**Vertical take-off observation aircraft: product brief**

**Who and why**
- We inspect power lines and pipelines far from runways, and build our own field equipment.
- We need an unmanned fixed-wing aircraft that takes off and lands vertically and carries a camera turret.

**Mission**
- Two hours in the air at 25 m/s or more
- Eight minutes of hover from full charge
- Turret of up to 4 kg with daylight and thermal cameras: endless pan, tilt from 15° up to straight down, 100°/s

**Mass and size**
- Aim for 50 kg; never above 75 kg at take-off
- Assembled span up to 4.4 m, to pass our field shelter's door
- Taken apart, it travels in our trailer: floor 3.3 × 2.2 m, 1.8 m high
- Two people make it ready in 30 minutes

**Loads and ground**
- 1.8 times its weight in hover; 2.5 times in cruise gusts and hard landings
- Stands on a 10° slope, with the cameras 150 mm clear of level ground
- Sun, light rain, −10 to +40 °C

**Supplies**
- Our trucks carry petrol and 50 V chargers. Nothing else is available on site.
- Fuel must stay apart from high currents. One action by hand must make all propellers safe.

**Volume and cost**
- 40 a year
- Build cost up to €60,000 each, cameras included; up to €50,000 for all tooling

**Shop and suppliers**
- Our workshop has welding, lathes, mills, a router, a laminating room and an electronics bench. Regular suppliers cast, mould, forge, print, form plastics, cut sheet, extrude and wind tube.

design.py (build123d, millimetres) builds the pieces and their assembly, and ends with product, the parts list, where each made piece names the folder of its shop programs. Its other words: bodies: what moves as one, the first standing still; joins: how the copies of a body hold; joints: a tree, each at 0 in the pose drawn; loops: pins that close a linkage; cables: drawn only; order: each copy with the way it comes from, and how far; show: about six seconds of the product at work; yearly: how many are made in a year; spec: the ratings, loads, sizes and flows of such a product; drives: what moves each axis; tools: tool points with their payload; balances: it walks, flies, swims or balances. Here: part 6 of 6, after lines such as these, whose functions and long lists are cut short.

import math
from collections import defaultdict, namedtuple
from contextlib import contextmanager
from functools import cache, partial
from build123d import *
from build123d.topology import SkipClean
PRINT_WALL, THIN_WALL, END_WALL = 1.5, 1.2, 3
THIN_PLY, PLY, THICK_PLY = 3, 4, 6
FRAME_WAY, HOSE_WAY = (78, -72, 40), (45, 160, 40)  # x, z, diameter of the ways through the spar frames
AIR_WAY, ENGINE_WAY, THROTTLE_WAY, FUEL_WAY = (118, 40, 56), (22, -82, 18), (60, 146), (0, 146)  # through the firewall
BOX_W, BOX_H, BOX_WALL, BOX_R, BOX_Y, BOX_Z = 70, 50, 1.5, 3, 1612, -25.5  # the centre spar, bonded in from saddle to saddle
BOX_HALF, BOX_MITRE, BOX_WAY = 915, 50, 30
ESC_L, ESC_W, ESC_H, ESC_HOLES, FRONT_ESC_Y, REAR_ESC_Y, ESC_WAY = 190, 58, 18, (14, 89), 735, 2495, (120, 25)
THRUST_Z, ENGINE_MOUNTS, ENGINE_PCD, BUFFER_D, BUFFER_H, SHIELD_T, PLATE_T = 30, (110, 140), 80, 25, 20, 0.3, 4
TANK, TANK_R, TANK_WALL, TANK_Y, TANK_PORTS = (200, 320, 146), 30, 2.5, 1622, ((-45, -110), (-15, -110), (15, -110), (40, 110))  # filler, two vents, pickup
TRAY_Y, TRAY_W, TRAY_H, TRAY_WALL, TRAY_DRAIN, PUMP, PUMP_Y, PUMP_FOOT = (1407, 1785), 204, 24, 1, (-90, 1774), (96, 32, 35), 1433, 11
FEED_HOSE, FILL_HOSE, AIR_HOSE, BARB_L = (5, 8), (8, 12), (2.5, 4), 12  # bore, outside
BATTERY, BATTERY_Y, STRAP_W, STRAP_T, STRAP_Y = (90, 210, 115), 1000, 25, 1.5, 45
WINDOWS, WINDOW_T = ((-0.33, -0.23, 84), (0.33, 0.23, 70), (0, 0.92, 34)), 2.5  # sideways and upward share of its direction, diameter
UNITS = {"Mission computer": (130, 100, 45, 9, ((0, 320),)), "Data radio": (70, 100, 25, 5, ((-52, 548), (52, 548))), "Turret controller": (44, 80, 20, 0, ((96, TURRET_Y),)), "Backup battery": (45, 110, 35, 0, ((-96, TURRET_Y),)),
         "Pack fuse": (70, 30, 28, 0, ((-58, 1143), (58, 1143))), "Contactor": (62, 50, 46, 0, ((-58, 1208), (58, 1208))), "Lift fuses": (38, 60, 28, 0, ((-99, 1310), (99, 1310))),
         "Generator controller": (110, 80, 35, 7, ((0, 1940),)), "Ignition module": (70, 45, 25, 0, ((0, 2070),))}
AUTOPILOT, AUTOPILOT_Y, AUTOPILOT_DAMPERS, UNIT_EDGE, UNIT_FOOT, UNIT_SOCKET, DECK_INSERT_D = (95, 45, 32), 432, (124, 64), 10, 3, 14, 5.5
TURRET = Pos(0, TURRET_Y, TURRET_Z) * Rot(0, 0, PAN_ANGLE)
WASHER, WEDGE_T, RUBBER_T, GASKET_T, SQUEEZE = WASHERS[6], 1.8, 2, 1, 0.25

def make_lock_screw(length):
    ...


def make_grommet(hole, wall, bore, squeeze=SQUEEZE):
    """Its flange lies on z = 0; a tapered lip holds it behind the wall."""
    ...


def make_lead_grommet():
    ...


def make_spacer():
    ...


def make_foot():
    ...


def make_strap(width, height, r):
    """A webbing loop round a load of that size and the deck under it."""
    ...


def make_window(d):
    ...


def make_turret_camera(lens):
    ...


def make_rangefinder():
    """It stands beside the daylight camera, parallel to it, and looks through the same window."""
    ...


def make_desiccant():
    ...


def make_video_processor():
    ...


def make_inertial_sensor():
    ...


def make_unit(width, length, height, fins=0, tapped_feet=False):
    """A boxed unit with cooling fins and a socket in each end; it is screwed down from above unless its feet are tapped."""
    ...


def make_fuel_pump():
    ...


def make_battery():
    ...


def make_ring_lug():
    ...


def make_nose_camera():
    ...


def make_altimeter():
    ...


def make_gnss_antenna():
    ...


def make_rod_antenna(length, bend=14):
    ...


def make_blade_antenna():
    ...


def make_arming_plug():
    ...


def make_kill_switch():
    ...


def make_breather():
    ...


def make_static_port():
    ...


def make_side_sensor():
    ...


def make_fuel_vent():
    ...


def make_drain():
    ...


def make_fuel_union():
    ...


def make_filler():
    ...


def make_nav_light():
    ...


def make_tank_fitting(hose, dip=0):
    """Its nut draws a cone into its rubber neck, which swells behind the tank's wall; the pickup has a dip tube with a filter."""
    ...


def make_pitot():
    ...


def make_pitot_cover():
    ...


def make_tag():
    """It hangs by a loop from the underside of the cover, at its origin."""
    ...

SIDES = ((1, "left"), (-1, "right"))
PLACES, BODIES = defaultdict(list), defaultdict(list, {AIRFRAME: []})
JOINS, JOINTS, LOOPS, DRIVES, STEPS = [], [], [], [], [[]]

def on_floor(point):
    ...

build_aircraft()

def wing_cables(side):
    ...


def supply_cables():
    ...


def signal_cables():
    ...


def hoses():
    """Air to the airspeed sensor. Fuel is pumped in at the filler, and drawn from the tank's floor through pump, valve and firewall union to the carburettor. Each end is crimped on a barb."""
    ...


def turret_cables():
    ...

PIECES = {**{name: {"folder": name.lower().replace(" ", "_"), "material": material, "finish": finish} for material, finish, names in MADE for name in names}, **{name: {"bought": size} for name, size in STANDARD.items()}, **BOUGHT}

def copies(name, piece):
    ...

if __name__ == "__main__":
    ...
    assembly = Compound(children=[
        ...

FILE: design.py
        *copies("Thermal window", make_window(WINDOWS[0][2])),  # Thermal window
        *copies("Daylight window", make_window(WINDOWS[1][2])),  # Daylight window
        *copies("Sight window", make_window(WINDOWS[2][2])),  # Sight window
        *copies("Thermal camera", make_turret_camera(42)),  # Thermal camera
        *copies("Daylight camera", make_turret_camera(36)),  # Daylight camera
        *copies("Rangefinder", make_rangefinder()),  # Rangefinder
        *copies("Desiccant", make_desiccant()),  # Desiccant
        *copies("Video processor", make_video_processor()),  # Video processor
        *copies("Inertial sensor", make_inertial_sensor()),  # Inertial sensor
        *copies("Battery", make_battery()),  # Battery
        *copies("Autopilot", make_unit(*AUTOPILOT, tapped_feet=True)),  # Autopilot
        *copies("Mission computer", make_unit(*UNITS["Mission computer"][:4])),  # Mission computer
        *copies("Data radio", make_unit(*UNITS["Data radio"][:4])),  # Data radio
        *copies("Turret controller", make_unit(*UNITS["Turret controller"][:4])),  # Turret controller
        *copies("Lift fuses", make_unit(*UNITS["Lift fuses"][:4])),  # Lift fuses
        *copies("Pack fuse", make_unit(*UNITS["Pack fuse"][:4])),  # Pack fuse
        *copies("Contactor", make_unit(*UNITS["Contactor"][:4])),  # Contactor
        *copies("Generator controller", make_unit(*UNITS["Generator controller"][:4])),  # Generator controller
        *copies("Backup battery", make_unit(*UNITS["Backup battery"][:4])),  # Backup battery
        *copies("Fuel pump", make_fuel_pump()),  # Fuel pump
        *copies("Ignition module", make_unit(*UNITS["Ignition module"][:4])),  # Ignition module
        *copies("Ring lug", make_ring_lug()),  # Ring lug
        *copies("Spacer", make_spacer()),  # Spacer
        *copies("Battery strap", make_strap(2 * BATTERY[0] + 2, BATTERY[2], 4)),  # Battery strap

        *copies("Tank strap", make_strap(TRAY_W, TANK[2] + TRAY_WALL, TANK_R + (TRAY_W - TANK[0]) / 2)),  # Tank strap
        *copies("Lead grommet", make_lead_grommet()),  # Lead grommet
        *copies("Boom grommet", make_grommet(ESC_WAY[1], PRINT_WALL, 20)),  # Boom grommet
        *copies("Spar grommet", make_grommet(BOX_WAY, BOX_WALL, 25)),  # Spar grommet
        *copies("Frame grommet", make_grommet(FRAME_WAY[2], PLY, 35, 2 * SQUEEZE)),  # Frame grommet
        *copies("Firewall grommet", make_grommet(ENGINE_WAY[2], THICK_PLY + SHIELD_T, 10)),  # Firewall grommet
        *copies("Filler fitting", make_tank_fitting(FILL_HOSE)),  # Filler fitting
        *copies("Tank fitting", make_tank_fitting(FEED_HOSE)),  # Tank fitting
        *copies("Tank pickup", make_tank_fitting(FEED_HOSE, TANK[2] - TANK_WALL - 3)),  # Tank pickup
        *copies("Fuel union", make_fuel_union()),  # Fuel union
        *copies("Drain", make_drain()),  # Drain
        *copies("Foot", make_foot()),  # Foot
        *copies("Spar lock", make_lock_screw(80)),  # Spar lock
        *copies("Tail lock", make_lock_screw(20)),  # Tail lock
        *copies("Nose camera", make_nose_camera()),  # Nose camera
        *copies("Altimeter", make_altimeter()),  # Altimeter
        *copies("Satellite antenna", make_gnss_antenna()),  # Satellite antenna
        *copies("Blade antenna", make_blade_antenna()),  # Blade antenna
        *copies("Rod antenna", make_rod_antenna(165)),  # Rod antenna
        *copies("Whip antenna", make_rod_antenna(267, 11)),  # Whip antenna
        *copies("Stub antenna", make_rod_antenna(45)),  # Stub antenna
        *copies("Elbow antenna", make_rod_antenna(45, 70)),  # Elbow antenna
        *copies("Arming plug", make_arming_plug()),  # Arming plug
        *copies("Kill switch", make_kill_switch()),  # Kill switch
        *copies("Breather", make_breather()),  # Breather
        *copies("Static port", make_static_port()),  # Static port
        *copies("Side sensor", make_side_sensor()),  # Side sensor
        *copies("Fuel vent", make_fuel_vent()),  # Fuel vent
        *copies("Filler", make_filler()),  # Filler
        *copies("Navigation light", make_nav_light()),  # Navigation light
        *copies("Pitot", make_pitot()),  # Pitot
        *copies("Pitot cover", make_pitot_cover()),  # Pitot cover
        *copies("Tag", make_tag()),  # Tag
    ])

ROTORS = {f"{end} {hand} rotor": way * side for end, way in (("front", -1), ("rear", 1)) for side, hand in SIDES}
product = {
    "name": "Fixed-wing VTOL observation aircraft",
    "yearly": 40,
    "pieces": PIECES,
    "bodies": dict(BODIES),
    "joins": JOINS,
    "joints": JOINTS,
    "loops": LOOPS,
    "drives": DRIVES,
    "tools": [{"on": "Turret plate-1", "at": on_floor(TURRET.position), "payload_kg": 4}],
    "balances": True,
    # Lift: 67.5 kg with harness and fuel asks 166 N of each rotor (2,170 rpm, 9.2 N m, 55 A), and 298 N at 1.8 g (2,910 rpm, 16.5 N m, 129 A); the drive's peak is 162 A.
    # Cruise: 77 N at 30 m/s from 4,860 rpm and 6.5 N m, with 1.4 N m more while the generator gives its 600 W; full throttle climbs at 1.7 m/s.
    # Lift rail: two 12S packs, 44 to 50 V, 220 A in hover and 650 A at peak. Each reaches the front bar through its own 350 A fuse and 350 A contactor, and the rear bar directly, by 25 mm2 leads.
    #   Four speed controllers, 200 A each: its own 175 A fuse, a red and a black 16 mm2 lead through the centre spar and a 200 A boom connector, a signal lead, and three phases and a Hall lead to the motor.
    #   The starter-generator (600 W) reaches its controller through the firewall; that charges each pack through a 20 A tap on the battery side of the contactor, so nothing feeds the bars but the contactors.
    # Power board, from the other 20 A tap of each pack, joined by diodes. Each rail has its own fuse and its own 5 A converter:
    #   flight rails, also fed by the 4S backup battery: 12 V (autopilot, lights, contactor coils), 12 V (ignition, pump and fuel valve), and 7.4 V for each of the five servos, by way of the autopilot's outputs;
    #   payload rails, behind a fuse of their own: 24 V (turret motors), 12 V (turret head), and 50 V for the mission computer, whose ports feed radios, nose cameras, altimeter and pitot heater.
    # Turret: its controller drives the pan motor and reads its encoder directly; tilt motor, tilt encoder, cameras and video processor lie beyond the slip ring; the processor gives rangefinder and inertial sensor their 5 V.
    # Stop: the arming plug's first pole carries both contactors' coils, and its second the engine's 12 V. Pulling it leaves the lift drives dead, stops spark and starter, and shuts the fuel valve;
    #   the kill switch, in series with the second pole, stops the engine alone. No axis has a brake.
    # A lead with several cores is drawn as one cable, without the plugs at its ends, its ties and the slack that lets a lid come off
    "cables": [*supply_cables(), *signal_cables(), *hoses(), *wing_cables(1), *wing_cables(-1), *turret_cables()],
    "order": STEPS[0],
    "show": [{"move": {**{name: 720 * way for name, way in ROTORS.items()}, "pan": 60, "tilt": -50}, "seconds": 1.5, "steady": True},
             {"move": {**{name: 1440 * way for name, way in ROTORS.items()}, "pusher": 1080, "throttle": 35, "pan": 200, "tilt": 20}, "seconds": 1.5, "steady": True},
             {"move": {"pusher": 2160, "left aileron": 20, "right aileron": 20, "left ruddervator": 25, "right ruddervator": 25, "pan": 300, "tilt": 46}, "seconds": 1, "steady": True},
             {"move": {"pusher": 3240, "left aileron": -20, "right aileron": -20, "left ruddervator": -25, "right ruddervator": -25, "pan": 360, "tilt": -20}, "seconds": 1, "steady": True},
             {"move": {**{name: 2160 * way for name, way in ROTORS.items()}, "pusher": 3600, "throttle": 0, "left aileron": 0, "right aileron": 0, "left ruddervator": 0, "right ruddervator": 0, "tilt": 0}, "seconds": 1, "steady": True}],
    "spec": {"grams": 50000, "volts": 50},
}
